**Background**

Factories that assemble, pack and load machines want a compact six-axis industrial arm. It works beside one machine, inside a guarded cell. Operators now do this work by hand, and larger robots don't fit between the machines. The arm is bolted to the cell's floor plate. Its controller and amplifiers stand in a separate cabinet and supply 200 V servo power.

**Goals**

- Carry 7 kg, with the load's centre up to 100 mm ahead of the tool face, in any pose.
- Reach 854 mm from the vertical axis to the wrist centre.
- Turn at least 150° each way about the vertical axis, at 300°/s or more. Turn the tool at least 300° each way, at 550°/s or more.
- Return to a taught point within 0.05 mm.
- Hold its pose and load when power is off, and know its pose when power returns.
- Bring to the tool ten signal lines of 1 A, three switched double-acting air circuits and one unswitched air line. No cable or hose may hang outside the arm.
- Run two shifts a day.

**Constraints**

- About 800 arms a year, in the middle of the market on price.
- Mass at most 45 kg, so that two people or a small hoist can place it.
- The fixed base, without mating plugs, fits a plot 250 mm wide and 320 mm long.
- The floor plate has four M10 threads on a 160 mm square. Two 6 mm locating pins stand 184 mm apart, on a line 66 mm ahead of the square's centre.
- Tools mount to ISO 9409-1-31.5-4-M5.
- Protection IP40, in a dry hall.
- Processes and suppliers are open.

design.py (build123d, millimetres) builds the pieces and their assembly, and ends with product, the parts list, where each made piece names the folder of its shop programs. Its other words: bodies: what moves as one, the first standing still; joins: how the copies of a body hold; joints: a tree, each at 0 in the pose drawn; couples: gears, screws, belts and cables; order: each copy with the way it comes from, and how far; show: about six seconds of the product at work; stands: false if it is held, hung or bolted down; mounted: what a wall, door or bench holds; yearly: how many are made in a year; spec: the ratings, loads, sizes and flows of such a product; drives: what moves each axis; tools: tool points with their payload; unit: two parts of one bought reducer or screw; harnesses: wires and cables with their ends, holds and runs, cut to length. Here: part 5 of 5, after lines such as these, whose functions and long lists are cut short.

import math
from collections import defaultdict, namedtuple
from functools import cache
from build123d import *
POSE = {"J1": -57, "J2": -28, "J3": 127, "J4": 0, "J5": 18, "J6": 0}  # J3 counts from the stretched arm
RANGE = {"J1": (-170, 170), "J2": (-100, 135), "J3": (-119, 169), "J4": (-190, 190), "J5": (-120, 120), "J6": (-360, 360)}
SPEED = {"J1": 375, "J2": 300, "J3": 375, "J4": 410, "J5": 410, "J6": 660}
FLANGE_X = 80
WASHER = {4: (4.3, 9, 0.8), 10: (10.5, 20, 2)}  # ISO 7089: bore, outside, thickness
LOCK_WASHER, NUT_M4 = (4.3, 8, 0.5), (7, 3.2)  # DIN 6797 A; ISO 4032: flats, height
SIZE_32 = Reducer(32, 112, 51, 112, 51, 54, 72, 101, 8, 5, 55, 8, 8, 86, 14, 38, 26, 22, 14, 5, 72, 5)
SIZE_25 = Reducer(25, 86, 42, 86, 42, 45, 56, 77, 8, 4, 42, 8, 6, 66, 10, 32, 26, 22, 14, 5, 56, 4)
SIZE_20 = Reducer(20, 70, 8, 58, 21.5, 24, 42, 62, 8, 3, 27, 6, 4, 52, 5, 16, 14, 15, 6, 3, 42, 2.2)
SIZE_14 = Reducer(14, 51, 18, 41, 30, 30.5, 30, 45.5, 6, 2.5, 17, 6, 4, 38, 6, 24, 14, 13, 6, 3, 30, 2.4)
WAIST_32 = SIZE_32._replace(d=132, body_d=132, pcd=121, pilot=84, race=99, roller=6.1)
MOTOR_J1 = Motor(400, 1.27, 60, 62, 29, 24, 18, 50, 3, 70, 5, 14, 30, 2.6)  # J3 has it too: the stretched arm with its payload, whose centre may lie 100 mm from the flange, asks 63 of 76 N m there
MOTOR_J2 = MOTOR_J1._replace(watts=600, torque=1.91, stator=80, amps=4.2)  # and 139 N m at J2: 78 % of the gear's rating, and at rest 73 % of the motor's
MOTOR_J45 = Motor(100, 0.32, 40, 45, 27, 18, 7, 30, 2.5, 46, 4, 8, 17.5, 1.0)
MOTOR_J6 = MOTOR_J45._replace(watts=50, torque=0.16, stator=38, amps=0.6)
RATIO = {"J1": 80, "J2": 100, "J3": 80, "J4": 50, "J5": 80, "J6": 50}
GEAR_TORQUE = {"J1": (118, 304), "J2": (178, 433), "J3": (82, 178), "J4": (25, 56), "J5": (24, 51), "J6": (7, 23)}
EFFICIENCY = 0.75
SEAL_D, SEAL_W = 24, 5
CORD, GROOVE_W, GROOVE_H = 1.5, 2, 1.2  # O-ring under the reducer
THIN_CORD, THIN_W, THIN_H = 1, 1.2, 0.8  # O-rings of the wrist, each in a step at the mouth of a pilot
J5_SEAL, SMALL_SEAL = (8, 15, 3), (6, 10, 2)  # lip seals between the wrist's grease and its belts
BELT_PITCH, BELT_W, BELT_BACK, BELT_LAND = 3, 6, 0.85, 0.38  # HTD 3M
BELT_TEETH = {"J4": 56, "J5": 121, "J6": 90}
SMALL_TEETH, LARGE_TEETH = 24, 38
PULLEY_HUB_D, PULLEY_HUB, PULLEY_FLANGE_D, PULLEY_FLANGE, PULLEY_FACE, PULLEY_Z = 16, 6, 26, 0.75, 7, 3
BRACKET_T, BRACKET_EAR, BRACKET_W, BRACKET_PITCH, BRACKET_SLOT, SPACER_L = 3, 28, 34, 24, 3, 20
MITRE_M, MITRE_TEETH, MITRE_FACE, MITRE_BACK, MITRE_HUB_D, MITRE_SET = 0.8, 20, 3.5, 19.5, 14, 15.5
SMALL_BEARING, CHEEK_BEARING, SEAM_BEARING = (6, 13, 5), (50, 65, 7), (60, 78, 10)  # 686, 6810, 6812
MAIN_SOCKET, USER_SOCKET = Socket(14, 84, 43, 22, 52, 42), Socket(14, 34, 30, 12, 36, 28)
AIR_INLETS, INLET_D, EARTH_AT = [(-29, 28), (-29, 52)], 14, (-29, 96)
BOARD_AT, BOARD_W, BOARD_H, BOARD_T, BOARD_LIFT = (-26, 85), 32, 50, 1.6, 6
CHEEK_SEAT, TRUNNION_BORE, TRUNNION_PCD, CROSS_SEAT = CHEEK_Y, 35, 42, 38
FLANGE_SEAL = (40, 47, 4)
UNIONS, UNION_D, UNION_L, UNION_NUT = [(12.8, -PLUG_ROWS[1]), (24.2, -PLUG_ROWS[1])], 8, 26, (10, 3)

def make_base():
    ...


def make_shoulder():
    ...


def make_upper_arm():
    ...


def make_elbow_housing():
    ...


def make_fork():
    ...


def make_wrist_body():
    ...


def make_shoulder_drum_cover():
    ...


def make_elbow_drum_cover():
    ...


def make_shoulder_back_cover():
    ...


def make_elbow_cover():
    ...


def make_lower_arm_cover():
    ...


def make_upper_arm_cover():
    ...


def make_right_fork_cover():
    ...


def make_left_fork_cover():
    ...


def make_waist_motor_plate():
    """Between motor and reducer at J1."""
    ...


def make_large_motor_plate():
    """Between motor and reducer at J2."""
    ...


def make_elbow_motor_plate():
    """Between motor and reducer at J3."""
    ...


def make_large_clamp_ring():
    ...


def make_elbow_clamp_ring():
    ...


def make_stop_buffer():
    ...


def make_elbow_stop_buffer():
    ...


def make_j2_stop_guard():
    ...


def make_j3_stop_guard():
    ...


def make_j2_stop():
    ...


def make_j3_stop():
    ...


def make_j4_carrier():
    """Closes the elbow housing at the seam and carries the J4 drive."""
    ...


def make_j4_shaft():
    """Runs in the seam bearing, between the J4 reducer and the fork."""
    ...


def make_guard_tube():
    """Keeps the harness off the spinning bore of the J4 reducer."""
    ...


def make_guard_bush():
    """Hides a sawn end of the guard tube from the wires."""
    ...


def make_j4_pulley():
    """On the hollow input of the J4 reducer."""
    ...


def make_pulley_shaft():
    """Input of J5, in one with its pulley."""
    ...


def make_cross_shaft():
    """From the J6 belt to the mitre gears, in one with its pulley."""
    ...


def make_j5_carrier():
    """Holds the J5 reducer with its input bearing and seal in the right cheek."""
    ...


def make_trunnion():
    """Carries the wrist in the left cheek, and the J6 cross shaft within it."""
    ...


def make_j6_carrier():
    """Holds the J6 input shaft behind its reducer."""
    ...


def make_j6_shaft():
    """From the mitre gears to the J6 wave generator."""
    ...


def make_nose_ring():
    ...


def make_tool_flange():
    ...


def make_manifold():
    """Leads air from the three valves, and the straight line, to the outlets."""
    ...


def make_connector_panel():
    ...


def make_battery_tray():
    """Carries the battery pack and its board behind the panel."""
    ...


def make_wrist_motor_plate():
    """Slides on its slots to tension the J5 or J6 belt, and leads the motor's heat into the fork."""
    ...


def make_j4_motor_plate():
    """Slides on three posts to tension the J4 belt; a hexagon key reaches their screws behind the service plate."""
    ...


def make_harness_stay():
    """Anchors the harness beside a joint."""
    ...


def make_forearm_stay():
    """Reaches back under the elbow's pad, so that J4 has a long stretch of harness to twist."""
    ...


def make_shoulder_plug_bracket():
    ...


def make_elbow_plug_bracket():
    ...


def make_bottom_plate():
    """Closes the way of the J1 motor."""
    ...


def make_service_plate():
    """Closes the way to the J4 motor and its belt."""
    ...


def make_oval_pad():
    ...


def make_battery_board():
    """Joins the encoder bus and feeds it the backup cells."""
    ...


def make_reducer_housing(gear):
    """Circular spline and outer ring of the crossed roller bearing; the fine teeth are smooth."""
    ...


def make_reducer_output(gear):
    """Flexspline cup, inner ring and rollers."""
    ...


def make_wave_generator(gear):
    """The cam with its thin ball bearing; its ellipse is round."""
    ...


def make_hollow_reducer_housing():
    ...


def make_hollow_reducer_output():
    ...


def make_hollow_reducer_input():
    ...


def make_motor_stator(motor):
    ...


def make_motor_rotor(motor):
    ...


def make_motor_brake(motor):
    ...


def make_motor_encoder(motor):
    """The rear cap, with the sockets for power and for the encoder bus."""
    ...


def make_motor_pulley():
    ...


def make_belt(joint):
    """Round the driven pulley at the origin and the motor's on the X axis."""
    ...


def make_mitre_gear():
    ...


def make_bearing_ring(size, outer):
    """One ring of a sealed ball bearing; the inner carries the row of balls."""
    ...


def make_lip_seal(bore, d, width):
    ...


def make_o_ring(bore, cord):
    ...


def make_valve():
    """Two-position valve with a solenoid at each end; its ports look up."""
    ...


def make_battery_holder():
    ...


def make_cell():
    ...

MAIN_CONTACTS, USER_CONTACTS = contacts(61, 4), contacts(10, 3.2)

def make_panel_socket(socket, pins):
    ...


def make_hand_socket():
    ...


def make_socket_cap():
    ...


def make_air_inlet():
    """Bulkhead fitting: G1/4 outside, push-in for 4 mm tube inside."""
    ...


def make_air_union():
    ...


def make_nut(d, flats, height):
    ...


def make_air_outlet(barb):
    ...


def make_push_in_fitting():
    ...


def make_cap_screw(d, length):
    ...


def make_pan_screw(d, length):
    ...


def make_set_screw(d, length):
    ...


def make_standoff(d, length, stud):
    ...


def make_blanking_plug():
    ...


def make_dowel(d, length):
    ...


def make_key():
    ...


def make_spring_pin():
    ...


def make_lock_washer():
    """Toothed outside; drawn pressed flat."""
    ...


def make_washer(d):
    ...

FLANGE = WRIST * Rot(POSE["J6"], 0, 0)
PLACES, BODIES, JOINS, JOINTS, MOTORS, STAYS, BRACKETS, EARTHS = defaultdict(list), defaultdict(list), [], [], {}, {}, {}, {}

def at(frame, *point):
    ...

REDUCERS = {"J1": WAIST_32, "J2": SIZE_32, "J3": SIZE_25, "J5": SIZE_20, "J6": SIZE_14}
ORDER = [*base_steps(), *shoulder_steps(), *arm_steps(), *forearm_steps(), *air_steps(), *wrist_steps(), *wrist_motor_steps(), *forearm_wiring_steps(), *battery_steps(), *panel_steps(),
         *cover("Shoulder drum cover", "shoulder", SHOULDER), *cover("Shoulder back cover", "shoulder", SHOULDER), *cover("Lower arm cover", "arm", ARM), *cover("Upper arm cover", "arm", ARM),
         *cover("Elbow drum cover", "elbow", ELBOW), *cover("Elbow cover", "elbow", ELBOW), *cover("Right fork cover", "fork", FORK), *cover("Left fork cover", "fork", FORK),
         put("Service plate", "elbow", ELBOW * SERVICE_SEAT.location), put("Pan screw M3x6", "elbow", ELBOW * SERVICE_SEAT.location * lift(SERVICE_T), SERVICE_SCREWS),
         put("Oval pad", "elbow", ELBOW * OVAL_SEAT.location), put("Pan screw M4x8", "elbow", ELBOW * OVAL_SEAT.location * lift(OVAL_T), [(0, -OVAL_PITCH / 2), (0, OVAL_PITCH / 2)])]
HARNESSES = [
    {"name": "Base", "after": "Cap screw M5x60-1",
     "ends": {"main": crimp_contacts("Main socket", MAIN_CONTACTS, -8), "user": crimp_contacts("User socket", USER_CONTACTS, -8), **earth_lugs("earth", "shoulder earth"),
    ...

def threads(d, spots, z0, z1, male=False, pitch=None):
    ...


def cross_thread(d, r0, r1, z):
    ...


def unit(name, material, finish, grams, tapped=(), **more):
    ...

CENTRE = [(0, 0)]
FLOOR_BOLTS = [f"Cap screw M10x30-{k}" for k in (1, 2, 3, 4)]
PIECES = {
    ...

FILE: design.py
    **{joint + " belt": unit(f"timing belt HTD 3M, 6 wide, endless, {teeth * BELT_PITCH} long, {teeth} teeth", "rubber", "black rubber", teeth / 22, flexible=True) for joint, teeth in BELT_TEETH.items()},
    "Motor pulley": unit("timing pulley HTD 3M, 24 teeth, 6 mm belt, bore 8 with keyway", "aluminium 6061", "aluminium", 10, cross_thread(3, MOTOR_J45.shaft / 2, PULLEY_HUB_D / 2, PULLEY_HUB / 2)),
    "Mitre gear": unit("hardened bevel gear 1:1, module 0.8, 20 teeth, bore 6 with keyway", "alloy steel", "grey steel", 12, cross_thread(3, 3, MITRE_HUB_D / 2, MITRE_SET)),
    "Key": unit("parallel key DIN 6885 A 2 x 2 x 8", "steel C45", "bright steel", 0.2),
    "Spring pin": unit("slotted spring pin ISO 8752 2 x 14", "spring steel", "blackened steel", 0.2),
    "Shaft seal": unit("shaft seal 14 x 24 x 5", "rubber NBR", "black rubber", 3),
    "Flange seal": unit("shaft seal 40 x 47 x 4", "rubber NBR", "black rubber", 3),
    "J5 seal": unit("shaft seal 8 x 15 x 3", "rubber NBR", "black rubber", 1),
    "Small seal": unit("shaft seal 6 x 10 x 2", "rubber NBR", "black rubber", 0.3),
    "Blanking plug": unit("soft cup plug for a bore of 8 mm", "TPE", "#f1f1f3 rubber", 0.2),
    **{f"O-ring {gear.pilot + 1}": {"bought": f"ORING {gear.pilot + 1}x{CORD}"} for gear in (WAIST_32, SIZE_32, SIZE_25)},
    **{f"O-ring {bore}": {"bought": f"ORING {bore}x{THIN_CORD}"} for bore in (SIZE_20.pilot, SIZE_14.pilot, SIZE_14.d, TRUNNION_BORE)},
    "Standoff M3x6": unit("hexagon standoff M3 x 6, male and female", "brass", "brass", 1.2, threads(3, CENTRE, 0, -4, True) + threads(3, CENTRE, 6, 0.8)),
    "Standoff M4x20": unit("hexagon standoff M4 x 20, male and female", "steel", "zinc steel", 6.5, threads(4, CENTRE, 0, -8, True) + threads(4, CENTRE, 20, 12)),
    **{f"Washer M{d}": {"bought": f"ISO7089 M{d}"} for d in WASHER},
    "Earth screw": {"bought": "ISO7045 M4x8"},
    "Earth stud": {"bought": "ISO7045 M4x20"},
    "Lock washer": unit("toothed lock washer DIN 6797 A 4.3", "spring steel", "zinc steel", 0.1),
    "Earth nut": {"bought": "ISO4032 M4"},
    "Battery holder": unit("battery pack 3.6 V, three ER14250 primary cells in a holder, with diodes, fuse and lead", "PP", "black plastic", 9),
    "Cell": unit("battery pack 3.6 V, three ER14250 primary cells in a holder, with diodes, fuse and lead", "steel", "#6a3d9a plastic", 10),
    "Main socket": unit("round flange connector, 61 crimp contacts, 250 V 10 A", "aluminium", "#555a4a paint", 85),
    "User socket": unit("round flange connector, 10 crimp contacts, 125 V 3 A", "aluminium", "aluminium", 30),
    "Hand socket": unit("small round flange connector, 10 crimp contacts, 125 V 3 A", "brass", "nickel", 24, threads(18, CENTRE, 14, 6, True, 1)),
    "Socket cap": unit("screw cap for a round connector, M18 x 1", "PA6", "#141a2c plastic", 4, threads(18, CENTRE, 7, 14, False, 1)),
    "Air inlet": unit("bulkhead fitting G1/4 to 4 mm push-in, M14 x 1", "brass", "nickel", 24, threads(INLET_D, CENTRE, 0, -10, True, 1)),
    "Air inlet nut": unit("panel nut M14 x 1", "brass", "nickel", 3, threads(INLET_D, CENTRE, 0, 4, False, 1)),
    "Air union": unit("bulkhead union, push-in for 4 mm tube, M8 x 0.75", "brass", "nickel", 7, threads(UNION_D, CENTRE, 0, -UNION_L / 2, True, 0.75)),
    "Air union nut": unit("panel nut M8 x 0.75", "brass", "nickel", 1, threads(UNION_D, CENTRE, 0, UNION_NUT[1], False, 0.75)),
    **{f"Air outlet {d}": unit(f"barb fitting M5, long thread with sealant, for {d} mm tube", "brass", "nickel", 2.5, threads(5, CENTRE, 0, -10, True)) for d in (4, 6)},
    "Push-in fitting": unit("push-in fitting M5 with gasket, for 4 mm tube", "brass", "nickel", 5, threads(5, CENTRE, 0, -3.5, True)),
    "Valve": unit("solenoid valve 5/2, two coils 24 V 0.5 W, 10 mm wide, with its gasket and exhaust silencers", "aluminium", "#c9ccd0 plastic", 36),
}


def drive(joint):
    motor, _, stator, _, rotor = MOTORS[joint]
    rated = motor.torque * RATIO[joint] * EFFICIENCY * (LARGE_TEETH / SMALL_TEETH if joint == "J4" else 1)
    gear_rated, gear_peak = GEAR_TORQUE[joint]
    return {"joint": joint, "by": [stator, rotor], "rated": round(min(rated, gear_rated), 1), "peak": round(min(3 * rated, gear_peak)), "speed": SPEED[joint], "brake": bool(motor.brake),
            **({"with": "J5"} if joint == "J6" else {})}


def move(seconds, *angles):
    return {"move": {joint: angle - POSE[joint] for joint, angle in zip(POSE, angles)}, "seconds": seconds}


def copies(piece, shape):
    return [place * shape for place in PLACES[piece]]


if __name__ == "__main__":
    assembly = Compound(children=[
        *copies("Base", make_base()),  # Base
        *copies("Shoulder", make_shoulder()),  # Shoulder
        *copies("Upper arm", make_upper_arm()),  # Upper arm
        *copies("Elbow housing", make_elbow_housing()),  # Elbow housing
        *copies("Fork", make_fork()),  # Fork
        *copies("Wrist body", make_wrist_body()),  # Wrist body
        *copies("Shoulder drum cover", make_shoulder_drum_cover()),  # Shoulder drum cover
        *copies("Shoulder back cover", make_shoulder_back_cover()),  # Shoulder back cover
        *copies("Lower arm cover", make_lower_arm_cover()),  # Lower arm cover
        *copies("Upper arm cover", make_upper_arm_cover()),  # Upper arm cover
        *copies("Elbow drum cover", make_elbow_drum_cover()),  # Elbow drum cover
        *copies("Elbow cover", make_elbow_cover()),  # Elbow cover
        *copies("Right fork cover", make_right_fork_cover()),  # Right fork cover
        *copies("Left fork cover", make_left_fork_cover()),  # Left fork cover
        *copies("J4 carrier", make_j4_carrier()),  # J4 carrier
        *copies("Waist motor plate", make_waist_motor_plate()),  # Waist motor plate
        *copies("Large motor plate", make_large_motor_plate()),  # Large motor plate
        *copies("Elbow motor plate", make_elbow_motor_plate()),  # Elbow motor plate
        *copies("J4 pulley", make_j4_pulley()),  # J4 pulley
        *copies("J5 carrier", make_j5_carrier()),  # J5 carrier
        *copies("Trunnion", make_trunnion()),  # Trunnion
        *copies("J6 carrier", make_j6_carrier()),  # J6 carrier
        *copies("Manifold", make_manifold()),  # Manifold
        *copies("Oval pad", make_oval_pad()),  # Oval pad
        *copies("Wrist motor plate", make_wrist_motor_plate()),  # Wrist motor plate
        *copies("J4 motor plate", make_j4_motor_plate()),  # J4 motor plate
        *copies("J4 shaft", make_j4_shaft()),  # J4 shaft
        *copies("Pulley shaft", make_pulley_shaft()),  # Pulley shaft
        *copies("Cross shaft", make_cross_shaft()),  # Cross shaft
        *copies("J6 shaft", make_j6_shaft()),  # J6 shaft
        *copies("Large clamp ring", make_large_clamp_ring()),  # Large clamp ring
        *copies("Elbow clamp ring", make_elbow_clamp_ring()),  # Elbow clamp ring
        *copies("Nose ring", make_nose_ring()),  # Nose ring
        *copies("Tool flange", make_tool_flange()),  # Tool flange
        *copies("J2 stop", make_j2_stop()),  # J2 stop
        *copies("J3 stop", make_j3_stop()),  # J3 stop
        *copies("Connector panel", make_connector_panel()),  # Connector panel
        *copies("Bottom plate", make_bottom_plate()),  # Bottom plate
        *copies("Battery tray", make_battery_tray()),  # Battery tray
        *copies("Harness stay", make_harness_stay()),  # Harness stay
        *copies("Forearm stay", make_forearm_stay()),  # Forearm stay
        *copies("Shoulder plug bracket", make_shoulder_plug_bracket()),  # Shoulder plug bracket
        *copies("Elbow plug bracket", make_elbow_plug_bracket()),  # Elbow plug bracket
        *copies("Guard tube", make_guard_tube()),  # Guard tube
        *copies("Service plate", make_service_plate()),  # Service plate
        *copies("Battery board", make_battery_board()),  # Battery board
        *copies("Guard bush", make_guard_bush()),  # Guard bush
        *copies("J2 stop guard", make_j2_stop_guard()),  # J2 stop guard
        *copies("J3 stop guard", make_j3_stop_guard()),  # J3 stop guard
        *copies("Stop buffer", make_stop_buffer()),  # Stop buffer
        *copies("Elbow stop buffer", make_elbow_stop_buffer()),  # Elbow stop buffer
        *copies("Waist and elbow motor stator", make_motor_stator(MOTOR_J1)),  # Waist and elbow motor stator
        *copies("Waist and elbow motor rotor", make_motor_rotor(MOTOR_J1)),  # Waist and elbow motor rotor
        *copies("Waist and elbow motor encoder", make_motor_encoder(MOTOR_J1)),  # Waist and elbow motor encoder
        *copies("Waist and elbow motor brake", make_motor_brake(MOTOR_J1)),  # Waist and elbow motor brake
        *copies("J2 motor stator", make_motor_stator(MOTOR_J2)),  # J2 motor stator
        *copies("J2 motor rotor", make_motor_rotor(MOTOR_J2)),  # J2 motor rotor
        *copies("J2 motor encoder", make_motor_encoder(MOTOR_J2)),  # J2 motor encoder
        *copies("J2 motor brake", make_motor_brake(MOTOR_J2)),  # J2 motor brake
        *copies("Forearm motor stator", make_motor_stator(MOTOR_J45)),  # Forearm motor stator
        *copies("Forearm motor rotor", make_motor_rotor(MOTOR_J45)),  # Forearm motor rotor
        *copies("Forearm motor encoder", make_motor_encoder(MOTOR_J45)),  # Forearm motor encoder
        *copies("Forearm motor brake", make_motor_brake(MOTOR_J45)),  # Forearm motor brake
        *copies("J6 motor stator", make_motor_stator(MOTOR_J6)),  # J6 motor stator
        *copies("J6 motor rotor", make_motor_rotor(MOTOR_J6)),  # J6 motor rotor
        *copies("J6 motor encoder", make_motor_encoder(MOTOR_J6)),  # J6 motor encoder
        *copies("J6 motor brake", make_motor_brake(MOTOR_J6)),  # J6 motor brake
        *copies("J1 reducer housing", make_reducer_housing(WAIST_32)),  # J1 reducer housing
        *copies("J1 reducer output", make_reducer_output(WAIST_32)),  # J1 reducer output
        *copies("J1 wave generator", make_wave_generator(WAIST_32)),  # J1 wave generator
        *copies("J2 reducer housing", make_reducer_housing(SIZE_32)),  # J2 reducer housing
        *copies("J2 reducer output", make_reducer_output(SIZE_32)),  # J2 reducer output
        *copies("J2 wave generator", make_wave_generator(SIZE_32)),  # J2 wave generator
        *copies("J3 reducer housing", make_reducer_housing(SIZE_25)),  # J3 reducer housing
        *copies("J3 reducer output", make_reducer_output(SIZE_25)),  # J3 reducer output
        *copies("J3 wave generator", make_wave_generator(SIZE_25)),  # J3 wave generator
        *copies("J5 reducer housing", make_reducer_housing(SIZE_20)),  # J5 reducer housing
        *copies("J5 reducer output", make_reducer_output(SIZE_20)),  # J5 reducer output
        *copies("J5 wave generator", make_wave_generator(SIZE_20)),  # J5 wave generator
        *copies("J6 reducer housing", make_reducer_housing(SIZE_14)),  # J6 reducer housing
        *copies("J6 reducer output", make_reducer_output(SIZE_14)),  # J6 reducer output
        *copies("J6 wave generator", make_wave_generator(SIZE_14)),  # J6 wave generator
        *copies("J4 reducer housing", make_hollow_reducer_housing()),  # J4 reducer housing
        *copies("J4 reducer output", make_hollow_reducer_output()),  # J4 reducer output
        *copies("J4 reducer input", make_hollow_reducer_input()),  # J4 reducer input
        *copies("Pan screw M4x8", make_pan_screw(4, 8)),  # Pan screw M4x8
        *copies("Cap screw M10x30", make_cap_screw(10, 30)),  # Cap screw M10x30
        *copies("Cap screw M8x12", make_cap_screw(8, 12)),  # Cap screw M8x12
        *copies("Cap screw M5x12", make_cap_screw(5, 12)),  # Cap screw M5x12
        *copies("Set screw M12x12", make_set_screw(12, 12)),  # Set screw M12x12
        *copies("Cap screw M5x25", make_cap_screw(5, 25)),  # Cap screw M5x25
        *copies("Cap screw M5x40", make_cap_screw(5, 40)),  # Cap screw M5x40
        *copies("Cap screw M5x60", make_cap_screw(5, 60)),  # Cap screw M5x60
        *copies("Cap screw M8x30", make_cap_screw(8, 30)),  # Cap screw M8x30
        *copies("Cap screw M5x75", make_cap_screw(5, 75)),  # Cap screw M5x75
        *copies("Cap screw M5x20", make_cap_screw(5, 20)),  # Cap screw M5x20
        *copies("Cap screw M4x50", make_cap_screw(4, 50)),  # Cap screw M4x50
        *copies("Cap screw M4x45", make_cap_screw(4, 45)),  # Cap screw M4x45
        *copies("Cap screw M6x25", make_cap_screw(6, 25)),  # Cap screw M6x25
        *copies("Set screw M3x4", make_set_screw(3, 4)),  # Set screw M3x4
        *copies("Cap screw M4x8", make_cap_screw(4, 8)),  # Cap screw M4x8
        *copies("Cap screw M3x16", make_cap_screw(3, 16)),  # Cap screw M3x16
        *copies("Cap screw M3x12", make_cap_screw(3, 12)),  # Cap screw M3x12
        *copies("Cap screw M4x35", make_cap_screw(4, 35)),  # Cap screw M4x35
        *copies("Set screw M4x4", make_set_screw(4, 4)),  # Set screw M4x4
        *copies("Cap screw M2x20", make_cap_screw(2, 20)),  # Cap screw M2x20
        *copies("Cap screw M3x10", make_cap_screw(3, 10)),  # Cap screw M3x10
        *copies("Cap screw M2.5x25", make_cap_screw(2.5, 25)),  # Cap screw M2.5x25
        *copies("Cap screw M4x10", make_cap_screw(4, 10)),  # Cap screw M4x10
        *copies("Cap screw M2.5x20", make_cap_screw(2.5, 20)),  # Cap screw M2.5x20

        *copies("Pan screw M3x5", make_pan_screw(3, 5)),  # Pan screw M3x5
        *copies("Pan screw M4x10", make_pan_screw(4, 10)),  # Pan screw M4x10
        *copies("Pan screw M3x6", make_pan_screw(3, 6)),  # Pan screw M3x6
        *copies("Pan screw M3x8", make_pan_screw(3, 8)),  # Pan screw M3x8
        *copies("Small bearing inner ring", make_bearing_ring(SMALL_BEARING, outer=False)),  # Small bearing inner ring
        *copies("Small bearing outer ring", make_bearing_ring(SMALL_BEARING, outer=True)),  # Small bearing outer ring
        *copies("Cheek bearing inner ring", make_bearing_ring(CHEEK_BEARING, outer=False)),  # Cheek bearing inner ring
        *copies("Cheek bearing outer ring", make_bearing_ring(CHEEK_BEARING, outer=True)),  # Cheek bearing outer ring
        *copies("Seam bearing inner ring", make_bearing_ring(SEAM_BEARING, outer=False)),  # Seam bearing inner ring
        *copies("Seam bearing outer ring", make_bearing_ring(SEAM_BEARING, outer=True)),  # Seam bearing outer ring
        *copies("J4 belt", make_belt("J4")),  # J4 belt
        *copies("J5 belt", make_belt("J5")),  # J5 belt
        *copies("J6 belt", make_belt("J6")),  # J6 belt
        *copies("Motor pulley", make_motor_pulley()),  # Motor pulley
        *copies("Mitre gear", make_mitre_gear()),  # Mitre gear
        *copies("Shaft seal", make_lip_seal(MOTOR_J1.shaft, SEAL_D, SEAL_W)),  # Shaft seal
        *copies("Flange seal", make_lip_seal(*FLANGE_SEAL)),  # Flange seal
        *copies("J5 seal", make_lip_seal(*J5_SEAL)),  # J5 seal
        *copies("Small seal", make_lip_seal(*SMALL_SEAL)),  # Small seal
        *copies("O-ring 87", make_o_ring(SIZE_32.pilot + 1, CORD)),  # O-ring 87
        *copies("O-ring 85", make_o_ring(WAIST_32.pilot + 1, CORD)),  # O-ring 85
        *copies("O-ring 67", make_o_ring(SIZE_25.pilot + 1, CORD)),  # O-ring 67
        *copies("O-ring 52", make_o_ring(SIZE_20.pilot, THIN_CORD)),  # O-ring 52
        *copies("O-ring 38", make_o_ring(SIZE_14.pilot, THIN_CORD)),  # O-ring 38
        *copies("O-ring 51", make_o_ring(SIZE_14.d, THIN_CORD)),  # O-ring 51
        *copies("O-ring 35", make_o_ring(TRUNNION_BORE, THIN_CORD)),  # O-ring 35
        *copies("Standoff M3x6", make_standoff(3, BOARD_LIFT, 4)),  # Standoff M3x6
        *copies("Standoff M4x20", make_standoff(4, SPACER_L, 8)),  # Standoff M4x20
        *copies("Dowel 2x6", make_dowel(2, 6)),  # Dowel 2x6
        *copies("Dowel 2.5x10", make_dowel(2.5, 10)),  # Dowel 2.5x10
        *copies("Dowel 3x8", make_dowel(3, 8)),  # Dowel 3x8
        *copies("Dowel 4x12", make_dowel(4, 12)),  # Dowel 4x12
        *copies("Dowel 4x30", make_dowel(4, 30)),  # Dowel 4x30
        *copies("Dowel 5x16", make_dowel(5, 16)),  # Dowel 5x16
        *copies("Dowel 5x30", make_dowel(5, 30)),  # Dowel 5x30
        *copies("Key", make_key()),  # Key
        *copies("Spring pin", make_spring_pin()),  # Spring pin
        *copies("Blanking plug", make_blanking_plug()),  # Blanking plug
        *copies("Washer M4", make_washer(4)),  # Washer M4
        *copies("Washer M10", make_washer(10)),  # Washer M10
        *copies("Earth screw", make_pan_screw(4, 8)),  # Earth screw
        *copies("Earth stud", make_pan_screw(4, 20)),  # Earth stud
        *copies("Lock washer", make_lock_washer()),  # Lock washer
        *copies("Earth nut", make_nut(4, *NUT_M4)),  # Earth nut
        *copies("Battery holder", make_battery_holder()),  # Battery holder
        *copies("Cell", make_cell()),  # Cell
        *copies("Main socket", make_panel_socket(MAIN_SOCKET, MAIN_CONTACTS)),  # Main socket
        *copies("User socket", make_panel_socket(USER_SOCKET, USER_CONTACTS)),  # User socket
        *copies("Hand socket", make_hand_socket()),  # Hand socket
        *copies("Socket cap", make_socket_cap()),  # Socket cap
        *copies("Air inlet", make_air_inlet()),  # Air inlet
        *copies("Air inlet nut", make_nut(INLET_D, 17, 4)),  # Air inlet nut
        *copies("Air union", make_air_union()),  # Air union
        *copies("Air union nut", make_nut(UNION_D, *UNION_NUT)),  # Air union nut
        *copies("Air outlet 4", make_air_outlet(3)),  # Air outlet 4
        *copies("Air outlet 6", make_air_outlet(4.2)),  # Air outlet 6
        *copies("Push-in fitting", make_push_in_fitting()),  # Push-in fitting
        *copies("Valve", make_valve()),  # Valve
    ])

product = {
    "name": "Six-axis compact industrial arm, 7 kg, 854 mm reach",
    "yearly": 800,
    "pieces": PIECES,
    "bodies": dict(BODIES),
    "joins": JOINS,
    "joints": sorted(JOINTS, key=lambda joint: joint["name"] not in RANGE),
    "couples": [
        *[{"follows": f"{joint} {'input' if gear.size <= 20 else 'rotor'}", "drive": joint, "ratio": RATIO[joint] * (1 if joint == "J3" else -1),  # the J3 reducer rides on the moving link
           "between": [f"{joint} wave generator-1", f"{joint} reducer output-1"], "unit": True} for joint, gear in REDUCERS.items()],
        {"follows": "J4 input", "drive": "J4", "ratio": -RATIO["J4"], "between": ["J4 reducer input-1", "J4 reducer output-1"], "unit": True},
        {"follows": "J4 rotor", "drive": "J4 input", "between": ["Motor pulley-1", "J4 pulley-1"], "belt": "J4 belt-1"},
        {"follows": "J5 rotor", "drive": "J5 input", "between": ["Motor pulley-2", "Pulley shaft-1"], "belt": "J5 belt-1"},
        {"follows": "J6 cross", "drive": "J6 input", "ratio": -1, "between": ["Mitre gear-1", "Mitre gear-2"]},
        {"follows": "J6 rotor", "drive": "J6 cross", "between": ["Motor pulley-3", "Cross shaft-1"], "belt": "J6 belt-1"},  # this motor also turns one to one with J5
    ],
    "drives": [drive(joint) for joint in RANGE],
    "tools": [{"on": "Tool flange-1", "at": at(FLANGE, FLANGE_X, 0, 0), "payload_kg": 7}],
    "harnesses": HARNESSES,
    "order": ORDER,
    "show": [move(1.0, -80, 25, 95, 0, 60, 0), move(0.5, -80, 42, 98, 0, 40, 90), move(0.5, -80, 15, 90, 0, 75, 90), move(1.5, 95, -15, 125, 90, 30, -90),
             move(0.7, 95, 30, 60, 180, 0, -180), move(0.5, 95, -15, 125, 180, 20, -180), move(1.4, *POSE.values())],
    "stands": False,
    "mounted": ["Base-1", *FLOOR_BOLTS],  # the bolts go into the site's bed plate
    "spec": {"grams": 38000, "volts": 200, "watts": sum(motor.watts for motor, *_ in MOTORS.values()), "ip": 40, "mates": [["Tool flange-1", "PCD 31.5"], ["Base-1", "holes 160"]],
             "flows": [{"of": "air", "bar": 4.9, "in": at(PLACES["Push-in fitting"][1], 0, 0, 14), "out": at(PLACES["Air outlet 6"][0], 0, 0, 6), "bore": 2}]},
}
